**Product**
A hand-flown cinelifter: an FPV drone that carries a cinema camera.

**Who needs it, and why**
A public broadcaster's film units, which buy by tender. They need moving shots close to the subject and share craft, packs and spares between crews.

**Volume**
120 a year.

**Targets**
- Payload 2 kg besides the pack; its mounting withstands 4 g.
- Lift at least twice the weight with that payload.
- Losing one motor leaves enough lift to land under control.
- Hovers for 5 minutes with the usual camera.
- At most 5 kg with usual camera and pack.
- Ready to fly, within 700 mm wide, 600 mm long and 300 mm high.
- All turning parts at least 30 mm above flat ground.
- Camera tilts by hand from 15° down to 35° up, in repeatable steps of 10° or finer.
- Pilot's own view adjusts from level to 35° up.
- Crews can rebalance the craft for another camera in the field.
- No visible rotor shake in the picture.
- 12 V, 30 W for the camera.

**Must work with**
- Three-blade 9 inch propellers, bore 5 mm, which the crews stock.
- Usual camera: 101 wide, 94 long, 99 mm high; 1,165 g with lens; 1/4-20 base socket, 5.5 mm deep (ISO 1222).
- Packs: 22.2 V, 5.2 Ah, 50 x 144 x 43 mm, 750 g, with 150 A plug.
- The crews' 900 MHz control radios and 5.8 GHz digital video.

**Environment**
Outdoors in dry weather, from grass or hard ground.

**Maker**
A small airframe workshop. It can't work carbon fibre and has no moulding tools.

---

**What has to be lifted**

With the usual camera I budget 2,500 g for the empty craft, 750 g for the pack and 1,165 g for camera and lens: 4,415 g, or 43 N. With 2 kg of payload it is 5,250 g, or 51.5 N, so the lift must reach 103 N. Five minutes of hover on 80% of 5.2 Ah allows 50 A.

The propeller size is given; their number isn't. Four single rotors would be lightest, but losing one drops the craft. Eight in a flat ring need a ring radius of 114.3/sin 22.5° = 299 mm, which makes the craft at least 780 mm wide, against 700 allowed. I choose four coaxial pairs, the two rotors of a pair turning opposite ways. The lower rotor works in the upper one's wash and wastes some power, but each corner keeps a working rotor when its mate stops.

I estimate 37 A in hover at about 7,500 rpm. That is 37 x 22.2/8 = 103 W a motor, or 0.13 N·m at 785 rad/s. I buy 3115-size outrunners of 1,050 rpm a volt, rated at 0.36 N·m with a peak of 0.55. Alone at its corner with the 2 kg payload, a rotor must give 12.9 N. Its share of the usual weight is 43/8 = 5.4 N, so this takes about 0.13 x 12.9/5.4 = 0.31 N·m. The propeller sits directly on the bell, so there is no reducer, and two 5 x 11 x 5 bearings carry the shaft. Flying stays dry, so open, air-cooled motors will do.

**Getting the lower propellers off the ground**

A lower motor's shaft ends 65.5 mm below its boom. With 30 mm of clearance, the boom must lie more than 95 mm up, while the body sits low on 14 mm feet. Long legs would do it, but I let the arms rise instead: booms at 100 mm, on stems that climb at 32°.

Four separate arms would need four roots. I use two T-shaped arms, each a stem with a fore-and-aft boom carrying a rotor pair at each end. The price is twist in the stem. With 60 N at one end and none at the other, it is 60 x 0.1205 x cos 32° = 6.1 N·m. A round tube would leave that to clamp friction and to bolt holes in a thin wall, so I take an octagon 20 wide and 24 high, whose flats carry the twist.

The corners also settle the angle of the T junction. The junction splits in the plane of both tubes, and each half must come off the boom. The octagon has a corner 10 mm out and 7 mm up, at 35°. If the boom is turned 35° to the stem, two opposite corners lie on the split and neither half is undercut. That is 32° of stem slope plus 3° of outward lean at the motors, and the lean costs 0.1% of the lift.

Carbon tube is ruled out. Aluminium of the same section would weigh about 120 g more over both arms. I take phenolic laminate with a 1.5 mm wall, which also insulates. At the junction's mouth, 81.5 mm from the rotor, 60 N gives 4,890 N·mm on a section modulus of 614 mm³, or 8 MPa. At the root, two full pairs give 120 x 72 = 8,640 N·mm, or 14 MPa. Even trebled at a bolt hole, that stays under the 80 MPa or so at which such laminate breaks; fatigue there is to be tested. Stiffness is short, and I come back to it in the check.

The clamps are aluminium 7075, milled in open halves, so that a cutter reaches the octagon's faces and the bolts can squeeze the tube. Each stem and boom clamp keeps a gap of 0.8 mm when tight. Bolts through the tubes, and a key screw at each stem's upper end, stop them from sliding; the motor clamps hold the booms by grip alone.

**A narrow body under wide discs**

The lower discs come within 67 mm of the centreline. The body is therefore 55 mm wide at nose and tail and 172 mm only at the arm roots. Two routed 3 mm phenolic plates, 20 mm apart, work as a box with the root mounts and eight standoffs. Between them lie the distribution board, two four-channel speed controllers, the flight controller, the receiver and the video unit. One controller drives the upper motors and the other the lower.

The pilot's camera hangs between two aluminium cheeks at the nose. It weighs 8 g, so screw friction on wave washers holds it anywhere from level to 40° up.

**Keeping shake out of the picture**

Isolating the camera alone is lighter on parts, but soft mounts work better under more mass. I put camera and pack on one plate over six pairs of gel bushes. For the same gel, and leaving out the plates' own mass, the natural frequency falls to √(1,165/1,915) = 0.78 of what the camera alone would give. A 13 mm washer over each 9 mm hole keeps the plate captive if the gel tears.

For tilt, a friction clamp is simplest, but it can't return to a setting. I use two fixed and two moving cheeks with a countersunk lock screw on each side. It draws itself into one of nine conical seats, 7.5° apart, from 20° down to 40° up. Tilted fully down, the camera's mass lies about 65 mm ahead of the pivot. At 4 g that is 80 x 0.065 = 5.2 N·m, or 100 N on each screw at 26 mm radius. The seats overlap, so what is left of a 90° cone turns this into up to 200 N of outward push. An M3 screw at 0.8 N·m clamps with 0.8/(0.2 x 0.003) = 1.3 kN.

The fixed cheeks slide in slots in the isolation plate for balance, up to 24 mm forward and 12 mm aft. The front screw's slot runs through for 40 mm, as a bridge in it would bar the settings from about 4 to 12 mm forward. With the camera's mass ahead of the front screws, the bending of the 8.4 mm strip outside the slot at 4 g is still to be worked out; a thicker plate would relieve it.

**Making, wiring and opening it**

At 120 a year without moulding tools, plates and cheeks are routed, clamps milled, tubes sawn and drilled in jigs, and small holders printed in PETG. Motors, propellers, controllers, radios, gel mounts, straps and feet are bought. The octagonal tube is no stock section; a laminator must be found to press it.

Each stem carries twelve motor leads, two light leads and an antenna lead. They must be drawn through boom and stem before the junction closes, and printed bushes cover the booms' sawn ends. The arms then go on the bottom plate, the boards are fitted and soldered, and the top plate closes the body. The isolation plate, tilt mount, camera, pack and propellers follow, and the pull-out key goes in last. The outlet leads have a loop that lets the top plate rise 140 mm for service, and the tail holder slides out of its open notch with its leads on.

**Check against the brief**

- Payload of 2 kg at 4 g: the tilt lock holds by calculation; the gel mounts and the whole path are to be tested.
- Lift: I estimate 43.3 x (180/37)^(2/3) = 124 N at 180 A, 2.4 times the loaded weight; to be tested. The flight controller allows 180 A for 10 s and 150 A after that, for 2.1 times.
- One motor lost: to be tested, for torque and control. With 2 kg of payload and the trim weights named below, the rotor left alone must give 5.9 x 9.81/4 = 14.5 N, which takes about 0.35 N·m of the rated 0.36.
- Hover: 4.16 Ah/37 A gives 6.7 minutes; to be tested.
- Mass: to be tested. The budget gives 4.4 kg, but the parts as drawn come to about 4.8 kg with wiring, close to the limit. That would lower the lift to about 2.2 times the loaded weight and the hover to about 6 minutes.
- Size: met, at 602 mm over the propellers, 503 mm from front discs to tail antenna, and 236 mm high with the camera fully up.
- Ground clearance: met, 34 mm under the lower shafts and 38 mm under the blades. Grass longer than 34 mm reaches the shafts; whether taller feet are needed is to be asked of the buyer.
- Camera tilt: met, −20° to +40° in steps of 7.5°, with a 2 mm key for the lock screws.
- Pilot's view: met, 0 to 40°.
- Rebalancing: met by calculation. The tilt mount slides without a gap from 24 mm forward to 12 mm aft. A 2 kg camera with its mass placed like the usual one's, level and slid fully back, would alone leave the craft about 10 mm nose-heavy, with 54% on the front rotors. Trim weights under the isolation plate's tail, 200 mm behind the rotors' middle, make up for it: 5.6 kg x 10/200 = 0.28 kg, which lowers the lift to about 2.1 times the weight, or 1.9 after 10 s; if the buyer wants twice for longer, the craft must lose 0.3 kg. They are eight bars of 20 x 5 mm flat steel, 46 mm long and 36 g each. Up to four go on each side, on a longer tail screw and a second screw through a hole of its own. The bars' holes lie 4 mm from the inner long edge, 9 and 27 mm from the front end. The bars so begin 16 mm from the centreline and clear the tail holder's skirt, which reaches 14.8 mm, and the pull-out key's leads, which reach 14.1 mm. They come in the box and aren't in the model: the usual camera flies without them, as they would take the craft past 5 kg.
- Shake: to be tested.
- Camera power: the outlet's rating of 12 V at 3 A gives 36 W; its regulator is to be tested.
- Fits: met for the propellers, on 5 mm studs, and for the camera socket, which the screw enters by 9.5 − 0.8 − 3 − 1.5 = 4.2 mm of 5.5. The makes of pack plug, radios and video are yet to be learned from the buyer.

The main weak spot is arm stiffness. At 7 GPa a boom end gives 286 N/mm, which with 0.3 kg of motors and clamps means about 155 Hz. The stem lowers that further, and hover excites 125 Hz; boom and stem together must be calculated before release. If tests show resonance, aluminium tube of the same section is the fallback, but it leaves little room under the mass limit.

There is no main fuse, because a blown one would drop the craft. The radio switch stops the motors, but only pulling the pack's plug cuts their power, and that puts a hand between the rear propellers. A pull-out key on the tail holder therefore cuts the flight controller's supply, which runs through it and not through the ribbons; that the motors then stop is to be tested. The key's sleeve begins 238 mm behind the rotors' middle and the discs end at 235, so the hand stays behind them. Losing the key in flight drops the craft, so I take a push-pull plug with bridged contacts, whose latch opens only when the sleeve is pulled. It goes in after the pack's plug and comes out before it. As it sits 18 mm beside the tail dipole, the control radio's range is to be tested with it.

At 60 A a motor, all eight would draw 480 A, which the wiring stands for about 2 s. I set the speed controllers' own limit to 45 A, in case the flight controller's fails. That is 360 A at most, for about 2 x (480/360)² = 3.6 s; beyond that only the pilot's throttle saves the wiring. This stays open: the controllers need a limit on their total current that drops with time, or the wiring more copper. A limit under 41 A would cost lift. At 9.55/1,050 = 0.0091 N·m an ampere, the rotor left alone at its corner needs 0.35/0.0091 = 38 A, and the full 124 N takes about 0.37 N·m a motor, or 41 A. The value is to be tested with one motor stopped. The PETG holders are stiff and may crack in a crash.

design.py (build123d, millimetres) builds the pieces and their assembly, and ends with product, the parts list, where each made piece names the folder of its shop programs. Its other words: bodies: what moves as one, the first standing still; joins: how the copies of a body hold; joints: a tree, each at 0 in the pose drawn; after: joints that move first; holds_by: the pair that keeps a setting, or hand, or load; stops: copies that meet at the end of a range; cables: drawn only; order: each copy with the way it comes from, and how far; show: about six seconds of the product at work; bends: pressed aside as the other moves; in_place: wound, tied or threaded where it sits; yearly: how many are made in a year; spec: the ratings, loads, sizes and flows of such a product; drives: what moves each axis; tools: tool points with their payload; balances: it walks, flies, swims or balances. Part 1 of 3:

FILE: design.py
"""Coaxial X8 cinelifter with 9 inch propellers. The nose points to -y, the craft's left is +x."""
import math

from build123d import *


# ---- Rotors and arms
BOOM_X, BOOM_Z, ROTOR_Y = 184, 100, 120.5
LEAN, SLOPE = 3, 32  # the motors' tops lean outward; the stems rise from the body
KNEE = LEAN + SLOPE  # between the flats of a stem and those of its boom
TUBE = (20, 24, 5)  # octagon: width, height, corner
TUBE_WALL = 1.5
BOOM_LENGTH, STEM_LENGTH, STEM_START = 285, 120, 12.5
PORT_LENGTH, PORT_TOP, PORT_FLOOR, PORT_R = 18, 3.5, -4.5, 3  # wire port in the boom, under the tee
COAX_HOLE = 4.5
SPLIT, LEAD_IN = 0.4, 0.5  # half of the gap that stays open in a tight clamp; chamfer at its mouth
FLANK_PLAY = 0.1  # a clamp grips the tube's corner faces and leaves its flanks free
PRINT_PLAY = 0.2  # round whatever goes into a printed piece
CLEAR2, CLEAR3, CLEAR4 = 2.2, 3.2, 4.2

TEE_WALL, TEE_LENGTH, TEE_LEG, TEE_WEB = 3, 78, 42, 5
TEE_UPRIGHT_Y, TEE_CROSS_Y = 27, 33
TEE_LUG, TEE_LUG_R = (-37, 17), 4.5
TEE_WEB_Y, TEE_WEB_R = 29, 8
TEE_KEY = 30  # from the boom: a screw from below enters the stem's wall, so that the tee can't slide off
SMA_THREAD, SMA_PITCH, SMA_SHIFT = 6.35, 0.706, 0.8  # SMA bulkhead, 1/4-36 UNS

ROOT_X, ROOT_TOE, ROOT_REACH, ROOT_WALL = 50, 86, 85, 4  # inner face, end of the sole, sleeve's mouth from the boom
ROOT_WING, ROOT_BEVEL, ROOT_CHIN = 40, 17, 7
ROOT_BOLTS = (93, 109)  # from the boom, along the stem
ROOT_SCREWS = ((55, 20), (62, 35))
ROOT_WINDOW = (74, 14, 12, 5.5)  # centre, length, height, corner

SEAT_Z, SADDLE_DECK, SADDLE_WAIST = 19.5, 4, 13.5  # motor face above the boom's axis
SADDLE_WIDTH, SADDLE_WALL, SADDLE_SPAN = 37, 6, 35
SADDLE_BOLT_X, SADDLE_EAR_Z, SADDLE_DECK_WIDTH = 15.5, 10, 28
SADDLE_DIMPLE = (10.5, 15.5, 4, 3)  # x, z, diameter, depth
SHAFT_OPENING = 9

CAP_GRIP, CAP_WALL, CAP_DEPTH, CAP_FACE = 1.5, 1.7, 5.5, 1.5
CAP_SPINE, CAP_NOTCH = (10, 10), (7.6, 4.4)  # width, depth: the rib with the light, and the way in for the motors' leads
CAP_SCREW, CAP_EAR, CAP_EAR_R = (11.6, 9.5), 5, 2.6  # x, z; one screw goes through an ear into each saddle
LENS_STRIP = (3, 16)
BOARD, ARM_BOARD, ARM_BOARD_Y = 1.6, (7, 20), 4.6  # the light's board stands so far off the boom's end
BUSH_FLANGE, BUSH_WALL, BUSH_SPIGOT = 1, 1, 5
PHASE_Y, PHASE_Z = 3, 5  # the motors' leads turn so far beyond the boom's end, and enter it so far off its axis
PLUG_GRIP = 0.03

# ---- Motor 3115: base face at z = 0
MOTOR_D, MOTOR_H, MOTOR_BASE_D, MOTOR_BASE_H, MOTOR_PCD = 37.3, 30, 32, 4.5, 19
STATOR_D, STATOR_H, STATOR_Z, STATOR_BORE, SLOTS, POLES = 31, 15, 8, 13.5, 12, 14
TOOTH, COIL, AIR_GAP, MAGNET, FLUX_RING = 2.2, 4.4, 0.25, 1.7, 1
BELL_Z, BELL_H, BELL_HUB, SPOKES = 7.5, 19.5, 14, 6
SHAFT_D, STUD = 5, 16
BEARING_D, BEARING_H, BEARING_Z = 11, 5, (2.5, 20.5)  # 685ZZ
MOTOR_LEAD = (2.4, 17.8, 2.3)  # where the three leads leave their sleeve on the base: pitch, y, z

# ---- Propeller 9 x 4.5 x 3
HUB_D, HUB_H, HUB_BORE, BLADES, BLADE_LAND = 14, 8, 5.1, 3, 0.8
BLADE_ROWS = (  # radius, width in plan, rise from trailing to leading edge, height of the middle, thickness
    (4, 8, 4, 4, 3.4), (12, 11.8, 6, 3.9, 3.2), (22, 16, 8.5, 3.1, 2.9), (34, 18.5, 9.6, 2.5, 2.5), (50, 18, 6.6, 3.2, 2.1),
    (70, 15, 3.9, 3.8, 1.7), (90, 11.6, 2.3, 4, 1.3), (105, 8.8, 1.5, 4, 1.1), (114.3, 5.6, 0.9, 4, 1))
BLADE_CAMBER = 0.04
HUB_CORES = (4.8, 6, 2, 6)  # radius, count, diameter, depth
BLADE_ANGLES = (27, 24, 30, 33, 33, 30, 29, 27)

# ---- Body
PLATE, BAY = 3, 20
FOOT_D, FOOT_H = 15, 14
FOOT_FLOOR, FOOT_WASHER = 4, (8.4, 3.3, 1)  # under the screw's head; outside, bore, thickness
FLOOR = FOOT_H + PLATE
CEILING = FLOOR + BAY
DECK = CEILING + PLATE
BODY_EDGE = ((15, -163, 3), (27.5, -139, 15), (27.5, -102, 20), (46, -84, 8), (62, -49, 20), (ROOT_TOE, -25, 3),
             (ROOT_TOE, 25, 3), (62, 49, 20), (46, 84, 8), (27.5, 102, 20), (27.5, 166, 8))  # x, y, corner radius
NOSE_NOTCH_Y, NOSE_PRONG_Y = -148, -157
STANDOFFS = ((19, -145), (19, -108), (21, 108), (21, 158))
FOOT_AT = (46, 64)
PRESS_NUT_HOLE = 4.2
STEM_NOTCH_X, STEM_NOTCH_R = 47, 4
VENT = (20, 22, 4)  # windows under and over the boards
BOTTOM_VENTS_Y, TOP_VENTS_Y, RAFT_VENTS_Y = (-63, -14, 14, 63, 100), (-55, 55, 100, 134), (-14, 14, 170)
NOSE_SLOT_Y, NOSE_SLOT, SIDE_SLOT_AT, SIDE_SLOT = -119, (11, 3), (35, -62), (18, 4)  # for cable ties
NOSE_HOLE_AT, NOSE_HOLE = (7, -90), 8

CHEEK_X, CHEEK_T, CHEEK_SCREW_Y = 10, 4, (-141, -158)
CHEEK_THREAD = 7.5
PILOT_AT, PILOT_TILT, PILOT_RANGE, PILOT_STOP_R = (-158, 29), 20, (0, 40), 5.5
PILOT_BODY, PILOT_LENS_D, PILOT_LENS = (20, 14, 18), 13, 8
WAVE_WASHER = 0.5  # pressed flat; keeps the friction of both cameras' pivots
DIPOLE_AT, DIPOLE_LENGTH, DIPOLE_BODY, DIPOLE_D = (-168, 16), 151, 36, 4.5
HOLDER_T, HOLDER_RING_X, HOLDER_RING_R = 3, 6.5, 4

# ---- Boards and radio, all
STACK, ESC_Y, ESC_SIZE, ESC_PHASE_PITCH, ESC_POWER_X = 30.5, 63, (42, 44), 4.2, 10.5
GROMMET_D, GROMMET_LIP, GROMMET_NECK = 6.5, 2.2, 4.2
GROMMET_H = BOARD + 2 * GROMMET_LIP
FC_SIZE = 37
PDB_SIZE, PDB_T, PDB_HOLES, PDB_SPACER = (58, 72), 2, (49, 63), 3
PDB_BATTERY, PDB_ESC = (11.5, 16.5), (23.5, 21)
MAIN_LEAD, ESC_LEAD = 6.3, 4.6  # 8 and 10 AWG in silicone
CAN_D, CAN_LENGTH, CAN_GAP, CAN_PITCH, CAN_LEG = 10, 20, 3, 5, 0.8  # each controller's capacitor lies so far off its edge
CAN_PAD, CAN_SINK = (8, 16, 1), 0.4
PDB_LIGHT, PDB_OUTLET, PDB_VIDEO, PDB_CONTROL = (25.5, 3.5), (25, 11.6), (-25.5, -11), (25.5, -11)
PDB_PAIR = 2.5  # between the two poles of a small supply
VIDEO_Y, VIDEO_SIZE, VIDEO_HOLES = -120, (30.5, 32.5, 14.5), 25.5
RECEIVER_Y, RECEIVER_SIZE = 128, (18, 26, 5)
USB_AT, USB_SIZE = (23, -95), (14, 11, 8)
OUTLET_AT, OUTLET_SIZE, OUTLET_RISE, OUTLET_PLUG = (43, 47), (7, 5, 10), 7, 6
ANTENNA_LENGTH, ANTENNA_CAP = 70, (15, 13)

# ---- Isolation plate, pack and tail
DAMPER_X, DAMPER_PITCH, DAMPER_LOBE, DAMPER_HOLE = 34.5, 84, 10, 9
GEL_LOWER, GEL_UPPER, SLEEVE_D, GEL_TRAVEL = 5, 10, 6, 1.5
GEL_D, GEL_WAIST, GEL_HEAD = 16, 10.5, 12.4
GEL_SQUEEZE = 0.6  # the lower bush is so much longer when free, the upper one by the whole travel
DAMPER_WASHER = (13, CLEAR3, 1)  # wider than the plate's hole: the plate stays captive if the gel tears
GEL_BORE, SLEEVE_CHAMFER = SLEEVE_D + 0.1, 0.3
SLEEVE_H = GEL_LOWER + PLATE + GEL_UPPER
RAFT_Z = DECK + GEL_LOWER
RAFT_TOP = RAFT_Z + PLATE
RAFT_EDGE = ((33, 96, 20), (31, 176, 10), (25, 186, 10), (25, 209, 4))  # behind the last dampers
RAFT_SLOTS = ((-61, 40), (-12, 42))  # centre, length; the tilt mount slides in them for balance
PACK, PACK_Y, PAD = (50, 144, 43), 101, 1.5
PACK_STRAPS_Y, PACK_CROWN, PACK_BUCKLE_Z = (60, 137), 13, 20  # the rear strap's tail arches over the pack's leads
STRAP_W, STRAP_T, STRAP_SLOT = 20, 1.5, (3, 23)
STRAP_END, PACK_STRAP_END, STRAP_TAIL = (-30, 16), (-14, 12), 2.5  # below and above the buckle; thickness with the hooks
TAIL_Y, TAIL_SCREW_X, TAIL_H = 199, 20, 10
TAIL_WALL, TAIL_SKIRT = 1.6, PLATE + 1
TRIM_AT = (20, 181)  # with the tail screws, for the trim weights that come in the box for heavier cameras
KEY_AT, KEY_SOCKET = (18, 39), (9, 10, 12, 2)  # the stop key's mouth, from the pack's socket; diameter, length, flange's diameter and thickness
MAIN_SOCKET, MAIN_FLANGE, MAIN_PLUG, MAIN_GRIP, MAIN_PITCH = (26, 13, 22), 2.5, 12, 12, 13  # keyed two-pole connector with 7 mm contacts, 150 A
WHIP_AT, WHIP_LEAN, WHIP_BODY, WHIP_LENGTH = 233, 26, 22, 72

# ---- Tilt mount and cinema camera: pivot at the origin, y along the plate
PIVOT_Y, PIVOT_Z = -30, 83  # tilted right down, the plate clears the front dampers all along its slide
TILT, TILT_RANGE, TILT_STEP, INDEX_R = 10, (-20, 40), 7.5, 26
BRACKET_T, BRACKET_X, STAND_SCREW_Y, STAND_TOE = 5, 20.5, 25, 6
NUT_BAR = (6, 2 * STAND_SCREW_Y + 8, 3)
HANGER_SCREWS_Y = (-56, -36, 10)
BRACKET_THREAD, COUNTERSINK, SEAT_SINK = 9.5, 6.8, 0.04  # an M3 countersunk head comes to rest so far below the face
TABLE_Y, TABLE_Z = 10, 8  # origin and underside of the camera plate; its holes and its load are placed from there
TABLE_EDGE = ((30, -120, 6), (39, -99, 8), (60, -94, 10), (60, -38, 20), (81, -4, 4), (42, 20, 12))
TABLE_WINDOW, TABLE_WINDOWS_AT = (14, 32, 5), ((35, -66), (35, -24))
TABLE_SLOT_AT, TABLE_SLOT, TABLE_SLOT_ANGLE = (56, 4.5), (15, 3), 32
LARGE_SLOT_Y, LARGE_SLOT = -96, (30, 9.8)  # for a 3/8-16 screw
CAMERA, CAMERA_FRONT, CAMERA_CORNER, CAMERA_SEAM = (101, 94, 99), -92, 7, 7.5
CAMERA_Z = TABLE_Z + PLATE + PAD
CAMERA_STRAPS_Y, CAMERA_SCREW_Y, BUCKLE_Z = (-74, -16), -46, (64, 50)
CAMERA_SCREW, CAMERA_SCREW_LENGTH, CAMERA_SLOT = 6.35, 9.5, (6.5, 36)  # 1/4-20 UNC x 3/8
CAMERA_WASHER, CAMERA_SOCKET = (12.7, 6.7, 0.8), 5.5  # ISO 1222: on the squeezed pad the screw stands 4.5 into a socket 5.5 deep
POWER_AT, POWER_PLUG = (-36, 17), (9, 16, 7, 8)  # x, z; diameter and length of body and nose
LENS_Z, LENS_D, LENS_LENGTH, MOUNT_D, MOUNT_LIP = 49, 60, 46, 64, 1.5


# ---- Sketches and patterns that several pieces share
def sin(degrees):
    return math.sin(math.radians(degrees))


def cos(degrees):
    return math.cos(math.radians(degrees))


def both_sides(points):
    return [(side * x, y) for x, y in points for side in (1, -1)]


def four_corners(x, y):
    return both_sides([(x, -y), (x, y)])


def octagon(grow=0):
    """Corners of the tubes' section, with every face moved out by grow."""
    x, y, corner = TUBE[0] / 2 + grow, TUBE[1] / 2 + grow, TUBE[2] + grow * (2 - math.sqrt(2))
    return [(x, corner - y), (x, y - corner), (x - corner, y), (corner - x, y), (-x, y - corner), (-x, corner - y), (corner - x, -y), (x - corner, -y)]


def channel(width, depth):
    """Half of the tubes' section, as a clamp grips it, with a lead-in at its mouth."""
    x, corner = width / 2 + FLANK_PLAY, TUBE[2] + FLANK_PLAY
    right = [(x + LEAD_IN, 0), (x + LEAD_IN, SPLIT), (x, SPLIT + LEAD_IN), (x, depth - corner), (x - corner, depth)]
    return right + [(-u, v) for u, v in reversed(right)]


def rounded(corners):
    """A polygon of (x, y, radius) corners."""
    with BuildSketch() as shape:
        Polygon(*[(x, y) for x, y, _ in corners], align=None)
        for x, y, radius in corners:
            if radius:
                fillet(shape.vertices().sort_by_distance((x, y, 0))[0], radius)
    return shape.sketch


def symmetric(half):
    return rounded([*half, *[(-x, y, radius) for x, y, radius in reversed(half)]])


def on_stem(along, across):
    """x and z of a point that lies so far down the left stem from the boom, and so far above the stem's axis."""
    return BOOM_X - along * cos(SLOPE) - across * sin(SLOPE), BOOM_Z - along * sin(SLOPE) + across * cos(SLOPE)


def corner_face(grow):
    """The boom's upper outer corner face, grown to the tee's outside if need be: the antenna stands on it."""
    (x0, z0), (x1, z1) = octagon(grow)[1:3]
    return Location(((x0 + x1) / 2, 0, (z0 + z1) / 2), (0, 45, 0)) * Pos(-SMA_SHIFT, 0, 0)


UPWARD = (Align.CENTER, Align.CENTER, Align.MIN)
DOWNWARD = (Align.CENTER, Align.CENTER, Align.MAX)
MOTOR_HOLES = four_corners(MOTOR_PCD / 2 * cos(45), MOTOR_PCD / 2 * sin(45))
SADDLE_BOLTS = four_corners(SADDLE_BOLT_X, SADDLE_SPAN / 2)
ROOT_HOLES = [hole for x, y in ROOT_SCREWS for hole in four_corners(x, y)]
STACK_HOLES = four_corners(STACK / 2, STACK / 2)
ESC_HOLES = [(x, y + centre) for centre in (-ESC_Y, ESC_Y) for x, y in STACK_HOLES]
PDB_POSTS = four_corners(PDB_HOLES[0] / 2, PDB_HOLES[1] / 2)
VIDEO_POSTS = four_corners(VIDEO_HOLES / 2, VIDEO_HOLES / 2)
CHEEK_HOLES = both_sides([(CHEEK_X + CHEEK_T / 2, y) for y in CHEEK_SCREW_Y])
FEET = four_corners(*FOOT_AT)
DAMPERS = both_sides([(DAMPER_X, k * DAMPER_PITCH) for k in (-1, 0, 1)])
STAND_HOLES = both_sides([(BRACKET_X + BRACKET_T / 2, PIVOT_Y + k * STAND_SCREW_Y) for k in (-1, 1)])
HANGER_HOLES = both_sides([(BRACKET_X - BRACKET_T / 2, y) for y in HANGER_SCREWS_Y])
HANGER_THREADS = [(0, TABLE_Y + y, TABLE_Z) for y in HANGER_SCREWS_Y]
TAIL_HOLES = both_sides([(TAIL_SCREW_X, TAIL_Y)])
RAFT_HOLES = TAIL_HOLES + both_sides([TRIM_AT]) + [(0, -67)]
TABLE_HOLES = both_sides([(71, -6), (17, -111)])  # for accessories
INDEX_ANGLES = [TILT_RANGE[0] - TILT + k * TILT_STEP for k in range(round((TILT_RANGE[1] - TILT_RANGE[0]) / TILT_STEP) + 1)]
INDEX_SEATS = [(INDEX_R * sin(angle), -INDEX_R * cos(angle)) for angle in INDEX_ANGLES]
INDEX_HOLE = (INDEX_R * sin(TILT), -INDEX_R * cos(TILT))  # in the hanger
TUBE_END = BOOM_LENGTH / 2 - ROTOR_Y  # beyond the rotor's axis
TAIL_POCKET = (MAIN_SOCKET[0] + 2 * PRINT_PLAY, MAIN_SOCKET[1] + 2 * PRINT_PLAY)
TAIL_LINING = (TAIL_POCKET[0] + 2 * TAIL_WALL, TAIL_POCKET[1] + 2 * TAIL_WALL)
ESC_PAD_Y, ESC_PAD_Z = ESC_SIZE[1] / 2 - 1.5, BOARD + 0.5  # top of a controller's supply pads
ESC_Z, PDB_TOP = FLOOR + GROMMET_LIP, FLOOR + PDB_SPACER + PDB_T
CAP_HOLES = [(side * CAP_SCREW[0], side * CAP_SCREW[1]) for side in (1, -1)]


# ---- Arms
def make_boom():
    with BuildPart() as boom:
        with BuildSketch(Plane.XZ):
            Polygon(*octagon(), align=None)
            Polygon(*octagon(-TUBE_WALL), align=None, mode=Mode.SUBTRACT)
        extrude(amount=BOOM_LENGTH / 2, both=True)
        with BuildSketch(Plane.YZ.offset(PORT_FLOOR)):
            with Locations((0, PORT_TOP - TUBE[1] / 2)):
                RectangleRounded(PORT_LENGTH, TUBE[1], PORT_R)
        extrude(amount=-TUBE[0], mode=Mode.SUBTRACT)
        with Locations((0, -TEE_UPRIGHT_Y), (0, TEE_UPRIGHT_Y)):
            Hole(CLEAR3 / 2)
        with Locations(Plane.YZ), Locations((-TEE_CROSS_Y, 0), (TEE_CROSS_Y, 0)):
            Hole(CLEAR3 / 2)
        with Locations(corner_face(0)):
            Hole(COAX_HOLE / 2, 2 * TUBE_WALL)
    return boom.part


def make_stem():
    """The same tube along -x, from the boom's axis at the origin."""
    with BuildPart() as stem:
        with BuildSketch(Plane.YZ.offset(-STEM_START)):
            Polygon(*octagon(), align=None)
            Polygon(*octagon(-TUBE_WALL), align=None, mode=Mode.SUBTRACT)
        extrude(amount=-STEM_LENGTH)
        with Locations(Plane.XZ), Locations(*[(-along, 0) for along in ROOT_BOLTS]):
            Hole(CLEAR3 / 2)
        with Locations((-TEE_KEY, 0)):
            Cylinder(CLEAR3 / 2, TUBE[1], align=DOWNWARD, mode=Mode.SUBTRACT)
    return stem.part


def tee_half(side, lug_hole):
    """Half of the T junction, split in the plane of both tubes' axes: side 1 lies above it, -1 below."""
    boom = Location((0, 0, 0), (0, KNEE, 0))
    lug_x, lug_y = TEE_LUG
    flank = TUBE[0] / 2 + TEE_WALL
    web = [(-TUBE[0] / 2, TEE_WEB_Y, 0), (-TUBE[0] / 2 - 2 * TEE_WALL, TEE_WEB_Y, 0), (lug_x + 3 * TEE_LUG_R, lug_y + 1, TEE_WEB_R),
           (lug_x, lug_y + TEE_LUG_R + 0.5, TEE_LUG_R), (-TEE_LEG, lug_y + TEE_LUG_R - 1, TEE_WALL)]
    with BuildPart() as tee:
        with BuildSketch(Plane(boom * Plane.XZ.location)):
            Polygon(*octagon(TEE_WALL), align=None)
        extrude(amount=TEE_LENGTH / 2, both=True)
        with BuildSketch(Plane.YZ):
            Polygon(*octagon(TEE_WALL), align=None)
        extrude(amount=-TEE_LEG)
        extrude(rounded([*web, *[(x, -y, radius) for x, y, radius in reversed(web)]]), amount=TEE_WEB, both=True)
        split(bisect_by=Plane.XY.offset(side * SPLIT), keep=Keep.TOP if side > 0 else Keep.BOTTOM)
        with BuildSketch(Plane(boom * Plane.XZ.location)):
            Polygon(*octagon(), align=None)
        extrude(amount=TEE_LENGTH, both=True, mode=Mode.SUBTRACT)
        with BuildSketch(Plane.YZ):
            Polygon(*[(side * u, side * v) for u, v in channel(TUBE[0], TUBE[1] / 2)], align=None)
        extrude(amount=-2 * TEE_LEG, mode=Mode.SUBTRACT)
        with Locations(boom), Locations((0, -TEE_UPRIGHT_Y), (0, TEE_UPRIGHT_Y)):
            Hole(CLEAR3 / 2)
        with Locations(boom * Plane.YZ.location), Locations((-TEE_CROSS_Y, 0), (TEE_CROSS_Y, 0)):
            Hole(CLEAR3 / 2)
        with Locations((lug_x, -lug_y), (lug_x, lug_y)):
            Hole(lug_hole / 2)
        if side > 0:
            with Locations(boom * corner_face(TEE_WALL)):
                Hole(SMA_THREAD / 2, 2 * TEE_WALL)
        else:
            with Locations((-TEE_KEY, 0)):
                Hole(3 / 2)
    return tee.part


def make_tee_top():
    return tee_half(1, CLEAR3)


def make_tee_bottom():
    return tee_half(-1, 3)


def make_root_mount_a():
    """Half of the left stem's root mount, on the +y side, where it stands between the body plates."""
    high, flank = TUBE[1] / 2 + ROOT_WALL, TUBE[0] / 2 + ROOT_WALL
    shoulder = BOOM_X - (BOOM_Z + high / cos(SLOPE) - CEILING) * cos(SLOPE) / sin(SLOPE)
    window_x, *window = ROOT_WINDOW
    mouth_x, mouth_z = on_stem(ROOT_REACH, 0)
    mouth = Plane((mouth_x, 0, mouth_z), (sin(SLOPE), 0, -cos(SLOPE)), (cos(SLOPE), 0, sin(SLOPE)))
    with BuildPart() as mount:
        with BuildSketch(Plane.XZ.offset(-SPLIT)):
            add(rounded([(ROOT_X, FLOOR, 0), (ROOT_TOE, FLOOR, 0), (*on_stem(ROOT_REACH, -high), 2), (*on_stem(ROOT_REACH, high), 2), (shoulder, CEILING, 6), (ROOT_X, CEILING, 0)]))
        extrude(amount=SPLIT - flank)
        with BuildSketch(mouth.offset(1), mode=Mode.PRIVATE) as chin:  # a chamfer under the sleeve, which runs out at the toe
            Polygon((high - ROOT_CHIN - 1, flank + 1), (high + 1, flank - ROOT_CHIN - 1), (high + 1, flank + 1), align=None)
        loft([chin.face(), Vertex(ROOT_TOE, flank, FLOOR)], mode=Mode.SUBTRACT)
        with BuildSketch(Plane.XY.offset(FLOOR)):
            Polygon((ROOT_X, flank), (ROOT_TOE, flank), (ROOT_TOE, ROOT_WING - ROOT_BEVEL), (ROOT_TOE - ROOT_BEVEL, ROOT_WING), (ROOT_X, ROOT_WING), align=None)
        extrude(amount=BAY)
        with BuildSketch(Plane.XZ.offset(-flank)):
            with Locations((window_x, FLOOR + BAY / 2)):
                RectangleRounded(*window)
        extrude(amount=-ROOT_WING, mode=Mode.SUBTRACT)
        with BuildSketch(mouth):
            Polygon(*channel(TUBE[1], TUBE[0] / 2), align=None)
        extrude(amount=STEM_LENGTH, both=True, mode=Mode.SUBTRACT)
        with Locations(Plane.XZ), Locations(*[on_stem(along, 0) for along in ROOT_BOLTS]):
            Hole(CLEAR3 / 2)
        with Locations(*ROOT_SCREWS):
            Hole(3 / 2, 2 * CEILING)
    return mount.part


def make_root_mount_b():
    with BuildPart() as mount:
        add(mirror(make_root_mount_a(), Plane.XZ, mode=Mode.PRIVATE))
    return mount.part


def make_motor_saddle():
    """One of the two like halves that clamp a boom's end; the boom's axis is y."""
    x, slant = SADDLE_WIDTH / 2, SADDLE_WIDTH / 2 - SADDLE_WAIST
    dimple_x, dimple_z, dimple_d, dimple_depth = SADDLE_DIMPLE
    with BuildPart() as saddle:
        with BuildSketch(Plane.XY.offset(SPLIT)):
            with GridLocations(0, SADDLE_SPAN, 1, 2):
                RectangleRounded(SADDLE_WIDTH, SADDLE_WALL, 2)
        extrude(amount=SEAT_Z - SPLIT)
        with BuildSketch(Plane.XY.offset(SEAT_Z)):
            Rectangle(SADDLE_WIDTH - 4, SADDLE_SPAN - SADDLE_WALL)
            with Locations(*both_sides([(SADDLE_DECK_WIDTH / 2 + x / 2, 0)])):
                RectangleRounded(x, SADDLE_SPAN - SADDLE_WALL, 3, mode=Mode.SUBTRACT)
        extrude(amount=-SADDLE_DECK)
        with BuildSketch(Plane.XZ):
            Polygon(*channel(TUBE[0], TUBE[1] / 2), align=None)
            Polygon((SADDLE_WAIST, 0), (x + 1, 0), (x + 1, SADDLE_EAR_Z + 1), (SADDLE_WAIST, SADDLE_EAR_Z - slant), align=None)
            mirror(about=Plane.YZ)
        extrude(amount=SADDLE_SPAN, both=True, mode=Mode.SUBTRACT)
        with Locations(*SADDLE_BOLTS, *MOTOR_HOLES):
            Hole(CLEAR3 / 2)
        Hole(SHAFT_OPENING / 2)
        for end in (Plane.XZ, Plane.XZ.rotated((0, 0, 180))):
            with Locations(end.offset((SADDLE_SPAN + SADDLE_WALL) / 2)), Locations(*both_sides([(dimple_x, dimple_z)])):
                Hole(dimple_d / 2, dimple_depth)
        with Locations(Location((CAP_SCREW[0], (SADDLE_SPAN + SADDLE_WALL) / 2, CAP_SCREW[1]), (-90, 0, 0))):
            Hole(2 / 2, SADDLE_WALL + 1)
    return saddle.part


def make_boom_bush():
    """Covers the boom's sawn end at y = 0, where the motors' leads go in"""
    with BuildPart() as bush:
        with BuildSketch(Plane.XZ):
            Polygon(*octagon(), align=None)
        extrude(amount=-BUSH_FLANGE)
        with BuildSketch(Plane.XZ):
            Polygon(*octagon(-TUBE_WALL - PRINT_PLAY), align=None)
        extrude(amount=BUSH_SPIGOT)
        chamfer(bush.edges().group_by(Axis.Y)[0], 0.3)
        with BuildSketch(Plane.XZ):
            Polygon(*octagon(-TUBE_WALL - PRINT_PLAY - BUSH_WALL), align=None)
        extrude(amount=BUSH_SPIGOT, both=True, mode=Mode.SUBTRACT)
        chamfer(bush.faces().sort_by(Axis.Y)[-1].inner_wires()[0].edges(), LEAD_IN)
    return bush.part


def make_light_cap():
    """Holds the bush on the boom's end at y = 0 and the light in its rib; its notches go over the motors' leads."""
    rim = Plane.XZ.offset(CAP_GRIP)
    with BuildPart() as cap:
        with BuildSketch(rim):
            chamfer(Rectangle(TUBE[0] + 2 * CAP_WALL, TUBE[1]).vertices(), 2)
        extrude(amount=-(CAP_GRIP + CAP_DEPTH))
        chamfer(cap.edges().group_by(Axis.Y)[-1], 1)
        with BuildSketch(rim):
            Rectangle(CAP_SPINE[0], TUBE[1])
        extrude(amount=-(CAP_GRIP + CAP_SPINE[1]))
        chamfer(cap.edges().group_by(Axis.Y)[-1], 1)
        with BuildSketch(rim):
            with Locations(*CAP_HOLES):
                Circle(CAP_EAR_R)
        extrude(amount=-CAP_EAR)
        with BuildSketch(rim.offset(-CAP_EAR)):
            with PolarLocations(0, 2), Locations(CAP_SCREW), Locations((1, 1)):
                Rectangle(6.2, 6.2)  # room for the screws' heads
        extrude(amount=-CAP_DEPTH, mode=Mode.SUBTRACT)
        with BuildSketch(rim):
            Polygon(*octagon(PRINT_PLAY + 0.1), align=None)
        extrude(amount=-(CAP_GRIP + BUSH_FLANGE), mode=Mode.SUBTRACT)
        Box(CAP_NOTCH[0], 2 * CAP_NOTCH[1], 2 * TUBE[1], mode=Mode.SUBTRACT)
        Box(CAP_NOTCH[0], 2 * (ARM_BOARD_Y + BOARD), ARM_BOARD[1] + 2 * PRINT_PLAY, mode=Mode.SUBTRACT)  # the board's seat
        Box(ARM_BOARD[0] - 2, 2 * (CAP_SPINE[1] - CAP_FACE), LENS_STRIP[1] - 4, mode=Mode.SUBTRACT)  # room for the light
        with BuildSketch(Plane.XZ):
            SlotOverall(LENS_STRIP[1] + 2 * PRINT_PLAY, LENS_STRIP[0] + 2 * PRINT_PLAY, rotation=90)
        extrude(amount=-CAP_SPINE[1], mode=Mode.SUBTRACT)
        with Locations(Plane.XZ), Locations(*CAP_HOLES):
            Hole(2.4 / 2)
    return cap.part


def make_light_lens():
    with BuildPart() as lens:
        with BuildSketch():
            SlotOverall(LENS_STRIP[1], LENS_STRIP[0], rotation=90)
        extrude(amount=CAP_FACE)
    return lens.part


def make_arm_board():
    """Carries the status light, and nothing of the motors' circuits"""
    with BuildPart() as board:
        with BuildSketch():
            RectangleRounded(*ARM_BOARD, 1)
        extrude(amount=BOARD)
    return board.part


# ---- Motor, a bought unit
def make_motor_base():
    with BuildPart() as base:
        with BuildSketch():
            Circle(MOTOR_BASE_D / 2)
            with PolarLocations(MOTOR_BASE_D / 2 + 1, 3, 180, 270):
                Circle(7, mode=Mode.SUBTRACT)  # air comes to the windings between the arms
        extrude(amount=MOTOR_BASE_H)
        with BuildSketch(Plane.XZ.offset(-MOTOR_LEAD[1])):
            with Locations((0, MOTOR_LEAD[2])):
                SlotCenterToCenter(2 * MOTOR_LEAD[0], MOTOR_BASE_H - 0.5)  # sleeve over the leads
        extrude(amount=5)
        Cylinder(STATOR_BORE / 2, BEARING_Z[1] + BEARING_H, align=UPWARD)
        Cylinder(BEARING_D / 2, BEARING_Z[0] + BEARING_H, align=UPWARD, mode=Mode.SUBTRACT)
        with Locations((0, 0, BEARING_Z[1])):
            Cylinder(BEARING_D / 2, BEARING_H, align=UPWARD, mode=Mode.SUBTRACT)
        Hole(BEARING_D / 2 - 1)  # leaves the shoulder between the bearings
        with Locations(*MOTOR_HOLES):
            Hole(3 / 2)
    return base.part


def make_motor_stator():
    """Twelve teeth of 0.2 mm laminations"""
    with BuildPart() as stator:
        with BuildSketch(Plane.XY.offset(STATOR_Z)):
            Circle(STATOR_D / 2)
            Circle(STATOR_D / 2 - 1, mode=Mode.SUBTRACT)
            with PolarLocations(STATOR_D / 2, SLOTS, 180 / SLOTS):
                Rectangle(4, 1.8, mode=Mode.SUBTRACT)
            with PolarLocations(STATOR_D / 4, SLOTS):
                Rectangle(STATOR_D / 2 - 1, TOOTH)
            Circle(STATOR_BORE / 2 + 1.7)
            Circle(STATOR_BORE / 2, mode=Mode.SUBTRACT)
        extrude(amount=STATOR_H)
    return stator.part


def make_motor_winding():
    inner = STATOR_BORE / 2 + 2
    with BuildPart() as winding:
        for k in range(SLOTS):
            with BuildSketch(Plane.YZ.rotated((0, 0, k * 360 / SLOTS)).offset(inner)):
                with Locations((0, STATOR_Z + STATOR_H / 2)):
                    RectangleRounded(COIL, STATOR_H + 5, 1.5)
                    Rectangle(TOOTH + 0.2, STATOR_H + 0.2, mode=Mode.SUBTRACT)
            extrude(amount=STATOR_D / 2 - 1.3 - inner)
        with BuildSketch(Plane.XY.offset(MOTOR_BASE_H + 0.4)):  # the wires from coil to coil
            Circle(STATOR_D / 2 - 2)
            Circle(STATOR_D / 2 - 4, mode=Mode.SUBTRACT)
        extrude(amount=1.2)
    return winding.part


def make_motor_bearing():
    """685ZZ, 5 x 11 x 5"""
    with BuildPart() as bearing:
        Cylinder(BEARING_D / 2, BEARING_H, align=UPWARD)
        Hole(SHAFT_D / 2 + 0.03)
        with BuildSketch(Plane.XY, Plane.XY.offset(BEARING_H)):  # the shields lie below the rings' faces
            Circle(BEARING_D / 2 - 0.9)
            Circle(SHAFT_D / 2 + 0.9, mode=Mode.SUBTRACT)
        extrude(amount=0.3, both=True, mode=Mode.SUBTRACT)
    return bearing.part


def make_motor_bell():
    """Steel flux ring, spoked aluminium crown and shaft."""
    r, rim = MOTOR_D / 2, BELL_Z + BELL_H
    with BuildPart() as bell:
        with BuildSketch(Plane.XZ):
            Polygon((0, BEARING_Z[0] - 0.1), (SHAFT_D / 2, BEARING_Z[0] - 0.1), (SHAFT_D / 2, BEARING_Z[1] + BEARING_H + 0.1), (SHAFT_D / 2 + 0.8, BEARING_Z[1] + BEARING_H + 0.1),
                    (BELL_HUB / 2, rim), (r - 3, rim - 1), (r - FLUX_RING, rim - 2), (r - FLUX_RING, BELL_Z), (r, BELL_Z),
                    (r, rim - 2.3), (r - 0.3, rim - 2), (r, rim - 1.7), (r, rim - 0.8), (r - 1.2, rim + 0.4),  # seam between ring and crown
                    (BELL_HUB / 2 + 0.8, MOTOR_H - 1.2), (BELL_HUB / 2, MOTOR_H), (SHAFT_D / 2, MOTOR_H), (SHAFT_D / 2, MOTOR_H + STUD - 0.5), (SHAFT_D / 2 - 0.5, MOTOR_H + STUD), (0, MOTOR_H + STUD), align=None)
        revolve(axis=Axis.Z)
        with BuildSketch(Plane.XY.offset(rim - 3)):
            with PolarLocations(0, SPOKES):
                add(rounded([(8.5, -3, 1), (r - 3.2, -7, 1.5), (r - 2, 0, 8), (r - 3.2, 7, 1.5), (8.5, 3, 1)]))
        extrude(amount=6, mode=Mode.SUBTRACT)
        with Locations((0, 0, BEARING_Z[0])):
            Cylinder(3 / 2, 10, mode=Mode.SUBTRACT)  # for the shaft screw
    return bell.part


def make_motor_magnets():
    """Fourteen arc magnets on their bed of glue"""
    bore = STATOR_D / 2 + AIR_GAP
    with BuildPart() as magnets:
        with BuildSketch(Plane.XY.offset(STATOR_Z)):
            Circle(MOTOR_D / 2 - FLUX_RING)
            Circle(bore, mode=Mode.SUBTRACT)
            with PolarLocations(bore, POLES):
                Rectangle(2 * MAGNET, 1.4, mode=Mode.SUBTRACT)
        extrude(amount=STATOR_H)
    return magnets.part


def make_motor_shaft_screw():
    """Its wide head keeps the bell in, against the lower bearing"""
    with BuildPart() as screw:
        with Locations((0, 0, BEARING_Z[0] - 0.1)):
            Cylinder(3.4, 1.8, align=DOWNWARD)
            Cylinder(3 / 2, 4, align=UPWARD)
        with BuildSketch():
            RegularPolygon(1, 6, major_radius=False)
        extrude(amount=1.8, mode=Mode.SUBTRACT)
    return screw.part


# ---- Propellers, bought
def blade_line(row, side):
    """Points along a blade's section, from trailing to leading edge: its back (side 1), face (-1) or camber line (0)."""
    _, width, rise, middle, thick = row
    fullness = ((0, 0), (0.25, 0.5), (0.5, 0.92), (0.72, 1), (0.9, 0.62), (1, 0))
    return [(width * (t - 0.5), middle + rise * (t - 0.5) + 4 * BLADE_CAMBER * width * t * (1 - t) + side * (BLADE_LAND + (thick - BLADE_LAND) * full) / 2) for t, full in fullness]


def make_propeller_ccw():
    """Turns anticlockwise, seen from above; the hub's underside is z = 0."""
    with BuildPart() as blade:
        for row in BLADE_ROWS:
            back, face = blade_line(row, 1), blade_line(row, -1)
            with BuildSketch(Plane.YZ.offset(row[0])):
                with BuildLine():
                    Spline(*face)
                    Line(face[-1], back[-1])
                    Spline(*reversed(back))
                    Line(back[0], face[0])
                make_face()
        loft()
    with BuildPart() as propeller:
        Cylinder(HUB_D / 2, HUB_H, align=UPWARD)
        with PolarLocations(0, BLADES):
            add(blade.part)
        Hole(HUB_BORE / 2)  # for the motor's M5 stud
        with PolarLocations(*HUB_CORES[:2]):
            Cylinder(HUB_CORES[2] / 2, HUB_CORES[3], align=UPWARD, mode=Mode.SUBTRACT)
    return propeller.part


def make_propeller_cw():
    with BuildPart() as propeller:
        add(mirror(make_propeller_ccw(), Plane.XZ, mode=Mode.PRIVATE))
    return propeller.part


# ---- Body
def make_bottom_plate():
    with BuildPart() as plate:
        extrude(symmetric(BODY_EDGE), amount=PLATE)
        with BuildSketch():
            with Locations(*[(0, y) for y in BOTTOM_VENTS_Y]):
                RectangleRounded(*VENT)
        extrude(amount=PLATE, mode=Mode.SUBTRACT)
        with Locations(*both_sides(STANDOFFS), *ROOT_HOLES, *ESC_HOLES, *PDB_POSTS):
            Hole(CLEAR3 / 2)
        with Locations(*CHEEK_HOLES, *[(x, y + VIDEO_Y) for x, y in VIDEO_POSTS]):
            Hole(CLEAR2 / 2)
        with Locations(*FEET):
            Hole(PRESS_NUT_HOLE / 2)
    return plate.part


def make_top_plate():
    nose_x = CHEEK_X + CHEEK_T + 0.3
    with BuildPart() as plate:
        extrude(symmetric(BODY_EDGE), amount=PLATE)
        split(bisect_by=Plane.XZ.offset(-NOSE_PRONG_Y), keep=Keep.BOTTOM)
        with BuildSketch():
            with Locations((0, NOSE_NOTCH_Y - 15)):
                RectangleRounded(2 * nose_x, 30, 1.2)
            with Locations(*both_sides([(STEM_NOTCH_X + 25, 0)])):
                RectangleRounded(50, TUBE[0] + 2 * ROOT_WALL + 0.6, STEM_NOTCH_R)  # the stems come up through these
            with Locations(*[(0, y) for y in TOP_VENTS_Y]):
                RectangleRounded(*VENT)
            with Locations((0, NOSE_SLOT_Y)):
                SlotOverall(*NOSE_SLOT)
            with Locations(*both_sides([SIDE_SLOT_AT])):
                SlotOverall(*SIDE_SLOT, rotation=90)
            with Locations(*both_sides([NOSE_HOLE_AT])):
                Circle(NOSE_HOLE / 2)
            with Locations(*both_sides([OUTLET_AT])):
                RectangleRounded(OUTLET_SIZE[0] + 0.2, OUTLET_SIZE[1] + 0.2, 1.2)
        extrude(amount=PLATE, mode=Mode.SUBTRACT)
        with Locations(*both_sides(STANDOFFS), *ROOT_HOLES):
            Hole(CLEAR3 / 2)
        with Locations(*CHEEK_HOLES[:2]):
            Hole(CLEAR2 / 2)
        with Locations(*DAMPERS):
            Hole(PRESS_NUT_HOLE / 2)
    return plate.part


def make_foot():
    """Rubber, with a steel washer moulded in under the screw's head; its top is z = 0."""
    with BuildPart() as foot:
        Cylinder(FOOT_D / 2, FOOT_H, align=DOWNWARD)
        fillet(foot.edges().group_by(Axis.Z)[0], 1.5)
        with Locations(Plane.XY.offset(-FOOT_H).reverse()):
            CounterBoreHole(FOOT_WASHER[1] / 2, 6.8 / 2, FOOT_H - FOOT_FLOOR)
        with Locations((0, 0, -FOOT_FLOOR)):
            Cylinder(FOOT_WASHER[0] / 2, FOOT_WASHER[2], align=UPWARD, mode=Mode.SUBTRACT)
    return foot.part


def make_nose_cheek():
    """Guard hoop and bearing of the pilot camera, drawn in the body's y and z."""
    rear = CHEEK_SCREW_Y[0] + 3.5
    with BuildPart() as cheek:
        with BuildSketch(Plane.YZ):
            add(rounded([(-166, FLOOR, 6), (rear, FLOOR, 0), (rear, CEILING, 0), (NOSE_NOTCH_Y - 1.5, CEILING, 1.2), (NOSE_NOTCH_Y - 1.5, 43, 2), (-171.5, 44.5, 9), (-177.5, 30, 12)]))
            add(rounded([(-164.8, FLOOR + 3, 3), (-161.5, FLOOR + 3, 1.2), (-162.8, 32, 4), (-154, 37, 1.2), (-154, 40.3, 1.2), (-169.5, 41.4, 6), (-174.2, 30.4, 9)]), mode=Mode.SUBTRACT)
            with Locations(PILOT_AT):
                Circle(CLEAR2 / 2, mode=Mode.SUBTRACT)
            with BuildLine(mode=Mode.PRIVATE) as swing:
                CenterArc(PILOT_AT, PILOT_STOP_R, -PILOT_RANGE[1], PILOT_RANGE[1] - PILOT_RANGE[0])
            SlotArc(swing.wire(), CLEAR2, mode=Mode.SUBTRACT)
        extrude(amount=CHEEK_T / 2, both=True)
        with Locations(*[(0, y, FLOOR) for y in CHEEK_SCREW_Y], (0, CHEEK_SCREW_Y[0], CEILING - CHEEK_THREAD)):
            Cylinder(2 / 2, CHEEK_THREAD, align=UPWARD, mode=Mode.SUBTRACT)
    return cheek.part


def make_pilot_camera():
    """Its pivot is the x axis; it looks along -y."""
    with BuildPart() as camera:
        Box(*PILOT_BODY)
        fillet(camera.edges().filter_by(Axis.X), 3)
        with BuildSketch(Plane.XZ.offset(PILOT_BODY[1] / 2)):
            Circle(PILOT_LENS_D / 2)
        extrude(amount=PILOT_LENS)
        chamfer(camera.edges().group_by(Axis.Y)[0], 0.8)
        with Locations(Plane.XZ.offset(PILOT_BODY[1] / 2 + PILOT_LENS)):
            Hole(4, 1.5)
        with Locations(Plane.XZ.offset(PILOT_BODY[1] / 2)), Locations((-4, 7)):
            Hole(1.4 / 2, 2)  # microphone
        for side in (Plane.YZ.offset(PILOT_BODY[0] / 2), Plane.YZ.offset(-PILOT_BODY[0] / 2)):
            with Locations(side), Locations((0, 0), (PILOT_STOP_R, 0)):
                Cylinder(2 / 2, 9, mode=Mode.SUBTRACT)
    return camera.part


def make_pilot_glass():
    with BuildPart() as glass:
        Cylinder(4, 1.5, align=UPWARD)
        fillet(glass.edges().group_by(Axis.Z)[-1], 1)
    return glass.part


def make_dipole_holder():
    """Lies under the nose and holds the dipole in two rings, drawn in the body's x, y and z."""
    y, z = DIPOLE_AT
    sole, screw_y = FOOT_H - HOLDER_T, CHEEK_SCREW_Y[1]
    with BuildPart() as holder:
        with BuildSketch(Plane.XY.offset(sole)):
            with Locations((0, screw_y - 0.5)):
                RectangleRounded(2 * CHEEK_X + CHEEK_T + 7, 9, 3)
        extrude(amount=HOLDER_T)
        with BuildSketch(*[Plane.YZ.offset(side * HOLDER_RING_X) for side in (1, -1)]):
            with Locations((y, z)):
                Circle(HOLDER_RING_R)
            Polygon((y - 2, sole), (screw_y, sole), (screw_y, FOOT_H), (y - 3.4, FOOT_H), align=None)
            with Locations((y, z)):
                Circle(DIPOLE_D / 2 + PRINT_PLAY, mode=Mode.SUBTRACT)
        extrude(amount=2.5, both=True)
        with Locations(*CHEEK_HOLES[2:]):
            Hole(2.4 / 2, 2 * FLOOR)
    return holder.part


def make_nose_dipole():
    with BuildPart() as dipole:
        Cylinder(DIPOLE_D / 2, DIPOLE_BODY)
        chamfer(dipole.edges().filter_by(GeomType.CIRCLE), 0.8)
        Cylinder(0.8, DIPOLE_LENGTH)
        with Locations((0, 0, DIPOLE_LENGTH / 2 - 6), (0, 0, 6 - DIPOLE_LENGTH / 2)):
            Cylinder(1.3, 12)
    return dipole.part


def make_tail_dipole():
    """A sleeve dipole, fed from its lower end."""
    with BuildPart() as dipole:
        Cylinder(DIPOLE_D / 2, WHIP_BODY)
        Cylinder(0.8, WHIP_LENGTH + WHIP_BODY / 4, align=UPWARD)
        with Locations((0, 0, WHIP_LENGTH + WHIP_BODY / 4)):
            Cylinder(1.3, 12, align=DOWNWARD)
    return dipole.part


# ---- Boards and radio
def make_distribution_board():
    """Heavy-copper board, without its components"""
    with BuildPart() as board:
        with BuildSketch():
            RectangleRounded(*PDB_SIZE, 3)
        extrude(amount=PDB_T)
        with Locations(*PDB_POSTS):
            Hole(CLEAR3 / 2)
    return board.part


def make_speed_controller():
    """Four channels on a 30.5 mm pattern; its supply pads point to +y"""
    with BuildPart() as controller:
        with BuildSketch():
            RectangleRounded(*ESC_SIZE, 3)
        extrude(amount=BOARD)
        with Locations((0, 0, BOARD / 2)):
            with GridLocations(5.6, 6.6, 4, 4):
                Box(5, 5.8, BOARD + 2.4)  # transistors on both faces
        with Locations((0, 0, BOARD)):
            with Locations(*both_sides([(ESC_SIZE[0] / 2 - 2.5, 0)])), GridLocations(0, ESC_PHASE_PITCH, 1, 6):
                Box(5, 3, 0.5, align=UPWARD)  # phase pads
            with Locations(*both_sides([(ESC_POWER_X, ESC_PAD_Y)])):
                Box(6, 3, 0.5, align=UPWARD)  # supply pads
            with Locations((0, ESC_SIZE[1] / 2 - 5)):
                Box(6.4, 3.2, 1, align=UPWARD)  # current shunt
            with Locations((0, 2.2 - ESC_SIZE[1] / 2)):
                Box(10, 4.4, 3, align=UPWARD)  # signal socket
        with Locations(*STACK_HOLES):
            Hole(GROMMET_NECK / 2)
    return controller.part


def make_capacitor():
    """Drawn where it lies before its speed controller, with its legs bent to the supply pads"""
    y, z = ESC_SIZE[1] / 2 + CAN_GAP, PDB_TOP + CAN_PAD[2] - CAN_SINK + CAN_D / 2 - ESC_Z
    foot_x, foot_z = ESC_POWER_X - 2.4, ESC_PAD_Z + CAN_LEG / 2
    with BuildPart() as capacitor:
        with Locations(Location((0, y, z), (-90, 0, 0))):
            Cylinder(CAN_D / 2, CAN_LENGTH, align=UPWARD)
        fillet(capacitor.edges().filter_by(GeomType.CIRCLE), 0.6)
        for side in (1, -1):
            with BuildLine() as leg:
                FilletPolyline((side * CAN_PITCH / 2, y + 1, z), (side * CAN_PITCH / 2, ESC_PAD_Y + 1, z), (side * foot_x, ESC_PAD_Y + 1, foot_z + 1.5), (side * foot_x, ESC_PAD_Y + 1, foot_z), radius=1)
            with BuildSketch(Plane(leg.line @ 0, z_dir=leg.line % 0)):
                Circle(CAN_LEG / 2)
            sweep(path=leg.line)
            with Locations((side * foot_x, ESC_PAD_Y, ESC_PAD_Z)):
                Box(1.2, 3, CAN_LEG, align=UPWARD)  # solder
    return capacitor.part


def make_capacitor_pad():
    """Soft foam tape between capacitor and distribution board"""
    with BuildPart() as pad:
        Box(*CAN_PAD, align=UPWARD)
    return pad.part


def make_flight_controller():
    """On a 30.5 mm pattern"""
    with BuildPart() as controller:
        with BuildSketch():
            RectangleRounded(FC_SIZE, FC_SIZE, 3)
        extrude(amount=BOARD)
        with Locations((0, 0, BOARD)):
            Box(10, 10, 1.4, rotation=(0, 0, 45), align=UPWARD)  # processor
            with Locations(*both_sides([(12, -5), (12, 5)])):
                Box(4, 4, 1.2, align=UPWARD)  # gyroscope, barometer, log memory, regulator
            with GridLocations(0, FC_SIZE - 4.4, 1, 2):
                Box(22, 4.4, 3, align=UPWARD)  # rows of sockets
        with Locations(*STACK_HOLES):
            Hole(GROMMET_NECK / 2)
    return controller.part


def make_grommet():
    with BuildPart() as grommet:
        Cylinder(GROMMET_NECK / 2, GROMMET_H, align=UPWARD)
        with Locations((0, 0, 0), (0, 0, GROMMET_LIP + BOARD)):
            Cylinder(GROMMET_D / 2, GROMMET_LIP, align=UPWARD)
        Hole(3.1 / 2)
    return grommet.part


def make_video_unit():
    """M2 holes on a 25.5 mm pattern."""
    with BuildPart() as unit:
        Box(*VIDEO_SIZE, align=UPWARD)
        fillet(unit.edges().filter_by(Axis.Z), 1.5)
        with Locations((0, 0, VIDEO_SIZE[2])), GridLocations(3, 0, 7, 1):
            Box(1.5, VIDEO_SIZE[1] - 8, 2, mode=Mode.SUBTRACT)  # cooling ribs
        with Locations(*VIDEO_POSTS):
            Cylinder(2 / 2, 5, align=UPWARD, mode=Mode.SUBTRACT)
    return unit.part


def make_receiver():
    """In its shrink sleeve"""
    with BuildPart() as receiver:
        Box(*RECEIVER_SIZE, align=UPWARD)
        fillet(receiver.edges().filter_by(Axis.Y), 1.2)
    return receiver.part


def make_usb_socket():
    """USB-C receptacle, 8.34 x 2.56 mm, in a moulded body; its mouth is +x."""
    with BuildPart() as socket:
        Box(*USB_SIZE, align=UPWARD)
        chamfer(socket.edges().filter_by(Axis.X), 0.8)
        with BuildSketch(Plane.YZ.offset(USB_SIZE[0] / 2)):
            with Locations((0, USB_SIZE[2] / 2)):
                SlotOverall(8.34, 2.56)
                Rectangle(6.7, 0.7, mode=Mode.SUBTRACT)
        extrude(amount=-6.2, mode=Mode.SUBTRACT)
    return socket.part


def make_outlet():
    """Two-pole 12 V socket; its mouth is z = 0."""
    with BuildPart() as outlet:
        with BuildSketch():
            RectangleRounded(*OUTLET_SIZE[:2], 1.1)
        extrude(amount=-OUTLET_SIZE[2])
        with BuildSketch():
            Trapezoid(OUTLET_SIZE[0] - 1.8, OUTLET_SIZE[1] - 2, 80)  # keyed
        extrude(amount=-5, mode=Mode.SUBTRACT)
    return outlet.part


def make_outlet_plug():
    """On the camera's power lead"""
    with BuildPart() as plug:
        with BuildSketch():
            RectangleRounded(*OUTLET_SIZE[:2], 1.1)
        extrude(amount=OUTLET_PLUG)
        with BuildSketch():
            Trapezoid(OUTLET_SIZE[0] - 1.8 + PLUG_GRIP, OUTLET_SIZE[1] - 2 + PLUG_GRIP, 80)
        extrude(amount=-5)
    return plug.part


def make_power_plug():
    """Push-pull plug at the camera's end of that lead; another, with its contacts bridged, is the stop key"""
    body_d, body, nose_d, nose = POWER_PLUG
    with BuildPart() as plug:
        Cylinder(body_d / 2, body, align=UPWARD)
        Cylinder((nose_d + PLUG_GRIP) / 2, nose, align=DOWNWARD)
        chamfer(plug.edges().group_by(Axis.Z)[0] + plug.edges().group_by(Axis.Z)[-1], 0.6)
    return plug.part


def make_antenna_jack():
    """SMA bulkhead jack; its hexagon bears on z = 0."""
    with BuildPart() as jack:
        with BuildSketch():
            RegularPolygon(8 / 2, 6, major_radius=False, rotation=30)
        extrude(amount=2)
        Cylinder(SMA_THREAD / 2, 9, align=UPWARD)
        Cylinder(SMA_THREAD / 2, TEE_WALL - 0.2, align=DOWNWARD)
        Cylinder(1.5, TEE_WALL + 3, align=DOWNWARD)  # crimp ferrule
    return jack.part


def make_antenna_plug():
    with BuildPart() as plug:
        with BuildSketch():
            RegularPolygon(8 / 2, 6, major_radius=False, rotation=30)
        extrude(amount=8)
        Cylinder(2.8, 11, align=UPWARD)
        Cylinder(SMA_THREAD / 2, 6, align=UPWARD, mode=Mode.SUBTRACT)
    return plug.part


def make_antenna_stalk():
    with BuildPart() as stalk:
        with Locations((0, 0, 11)):
            Cylinder(2.6, 18, align=UPWARD)
            Cylinder(1.9, ANTENNA_LENGTH - ANTENNA_CAP[1] / 2 - 11, align=UPWARD)
    return stalk.part


def make_antenna_cap():
    with BuildPart() as cap:
        with Locations((0, 0, ANTENNA_LENGTH)):
            Cylinder(ANTENNA_CAP[0] / 2, ANTENNA_CAP[1])
        fillet(cap.edges().filter_by(GeomType.CIRCLE), 3.5)
    return cap.part

# ---- Isolation plate, pack and tail
def make_isolation_plate():
    side_x = RAFT_EDGE[0][0]
    with BuildPart() as plate:
        with BuildSketch() as outline:
            add(symmetric([(side_x, -DAMPER_PITCH - DAMPER_LOBE / 2, 0), *[(x, y, radius * (k > 0)) for k, (x, y, radius) in enumerate(RAFT_EDGE)]]))
            with Locations((0, -DAMPER_PITCH - 48)):
                Circle(50, mode=Mode.SUBTRACT)
            with Locations(*DAMPERS):
                Circle(DAMPER_LOBE)
            fillet([v for v in outline.vertices() if abs(abs(v.X) - side_x) < 0.01 and abs(v.Y) < DAMPER_PITCH], 8)
            for y, length in RAFT_SLOTS:
                with Locations(*both_sides([(STAND_HOLES[0][0], y)])):
                    SlotOverall(length, CLEAR3, rotation=90, mode=Mode.SUBTRACT)
            with Locations(*both_sides([(PACK[0] / 2 + STRAP_SLOT[0] / 2 - 0.2, y) for y in PACK_STRAPS_Y])):
                RectangleRounded(*STRAP_SLOT, 1.2, mode=Mode.SUBTRACT)
            with Locations(*[(0, y) for y in RAFT_VENTS_Y]):
                RectangleRounded(*VENT, mode=Mode.SUBTRACT)
            with Locations((0, TAIL_Y - TAIL_LINING[1] / 2 - PRINT_PLAY)):  # open to the rear: the tail holder slides out with its leads on
                RectangleRounded(TAIL_LINING[0] + 2 * PRINT_PLAY, 40, 3, align=(Align.CENTER, Align.MIN), mode=Mode.SUBTRACT)
        extrude(amount=PLATE)
        with Locations(*DAMPERS):
            Hole(DAMPER_HOLE / 2)
        with Locations(*RAFT_HOLES):
            Hole(CLEAR3 / 2)
    return plate.part


def make_gel_lower():
    """Both bushes have their free length here, and so press into plate and washer; this one's neck centres the plate."""
    with BuildPart() as bush:
        Cylinder(GEL_D / 2, GEL_LOWER + GEL_SQUEEZE, align=UPWARD)
        Cylinder(DAMPER_HOLE / 2, GEL_LOWER + PLATE - GEL_SQUEEZE, align=UPWARD)
        Hole(GEL_BORE / 2)
    return bush.part


def make_gel_upper():
    free = GEL_UPPER + GEL_TRAVEL
    with BuildPart() as bush:
        with BuildSketch(Plane.XZ):
            add(rounded([(GEL_BORE / 2, 0, 0), (GEL_D / 2, 0, 0), (GEL_D / 2, 3.6, 1), (GEL_WAIST / 2, 4.6, 1.5), (GEL_WAIST / 2, free - 4, 1.5),
                         (GEL_HEAD / 2, free - 2, 1), (GEL_HEAD / 2, free, 0), (GEL_BORE / 2, free, 0)]))
        revolve(axis=Axis.Z)
    return bush.part


def make_damper_sleeve():
    """Sets the squeeze of the gel"""
    with BuildPart() as sleeve:
        Cylinder(SLEEVE_D / 2, SLEEVE_H, align=UPWARD)
        chamfer(sleeve.edges().group_by(Axis.Z)[-1], SLEEVE_CHAMFER)
        Hole(CLEAR3 / 2)
    return sleeve.part


def make_pack_pad():
    with BuildPart() as pad:
        with BuildSketch():
            RectangleRounded(PACK[0] - 4, PACK[1] - 8, 4)
        extrude(amount=PAD)
    return pad.part


def make_pack():
    with BuildPart() as pack:
        Box(*PACK, align=UPWARD)
        fillet(pack.edges(), 3)
    return pack.part


def strap(half_width, top, corner):
    """A closed band, tight round a load whose plate's underside is z = 0."""
    inside = [(half_width, 0, 0.2), (half_width, top, corner)]
    with BuildPart() as band:
        with BuildSketch(Plane.XZ):
            add(offset(symmetric(inside), STRAP_T, mode=Mode.PRIVATE))
            add(symmetric(inside), mode=Mode.SUBTRACT)
        extrude(amount=STRAP_W / 2, both=True)
    return band.part


def make_pack_strap():
    return strap(PACK[0] / 2, PLATE + PAD + PACK[2], 3)


def make_camera_strap():
    return strap(CAMERA[0] / 2, PLATE + PAD + CAMERA[2], CAMERA_CORNER)


def make_buckle():
    """A steel loop round the strap's end, which lies on x = 0."""
    with BuildPart() as buckle:
        with BuildSketch(Plane.YZ):
            RectangleRounded(STRAP_W + 5, 10, 3)
            RectangleRounded(STRAP_W + 0.6, 5.6, 1, mode=Mode.SUBTRACT)
        extrude(amount=2)
    return buckle.part


def make_strap_end(low, high):
    """The strap's end, turned back over the buckle and pressed on its hooks."""
    with BuildPart() as end:
        with BuildSketch(Plane.XZ):
            add(rounded([(0, low, 0), (2, low, 0), (3.6, -6, 2), (3.6, 7, 2), (2, high, 0), (0, high, 0), (0, 5, 0), (2, 5, 0), (2, -5, 0), (0, -5, 0)]))
        extrude(amount=STRAP_W / 2, both=True)
    return end.part


def make_strap_tail():
    """What is left over of the rear camera strap, pressed down across the camera's shoulder."""
    outline = symmetric([(CAMERA[0] / 2, 0, 0), (CAMERA[0] / 2, PLATE + PAD + CAMERA[2], CAMERA_CORNER)])
    with BuildPart() as tail:
        with BuildSketch(Plane.XZ):
            add(offset(outline, STRAP_T + STRAP_TAIL, mode=Mode.PRIVATE))
            add(offset(outline, STRAP_T, mode=Mode.PRIVATE), mode=Mode.SUBTRACT)
            with Locations((0, PLATE + PAD + BUCKLE_Z[1] + STRAP_END[1])):
                Rectangle(*CAMERA[:2], align=(Align.MIN, Align.MIN), mode=Mode.INTERSECT)
        extrude(amount=STRAP_W / 2, both=True)
    return tail.part


def make_pack_strap_tail():
    """What is left over of the rear pack strap, led over the pack's leads to keep them out of the propellers."""
    half, top = PACK[0] / 2 + STRAP_T, PLATE + PAD + PACK[2]
    arch = symmetric([(half, 0, 0), (half, top + STRAP_T, 3), (half / 3, top + PACK_CROWN, 9)])
    with BuildPart() as tail:
        with BuildSketch(Plane.XZ):
            add(offset(arch, STRAP_T, mode=Mode.PRIVATE))
            add(arch, mode=Mode.SUBTRACT)
            with Locations((0, PLATE + PACK_BUCKLE_Z + PACK_STRAP_END[1])):
                Rectangle(*PACK[1::-1], align=(Align.CENTER, Align.MIN), mode=Mode.INTERSECT)
        extrude(amount=STRAP_W / 2, both=True)
    return tail.part
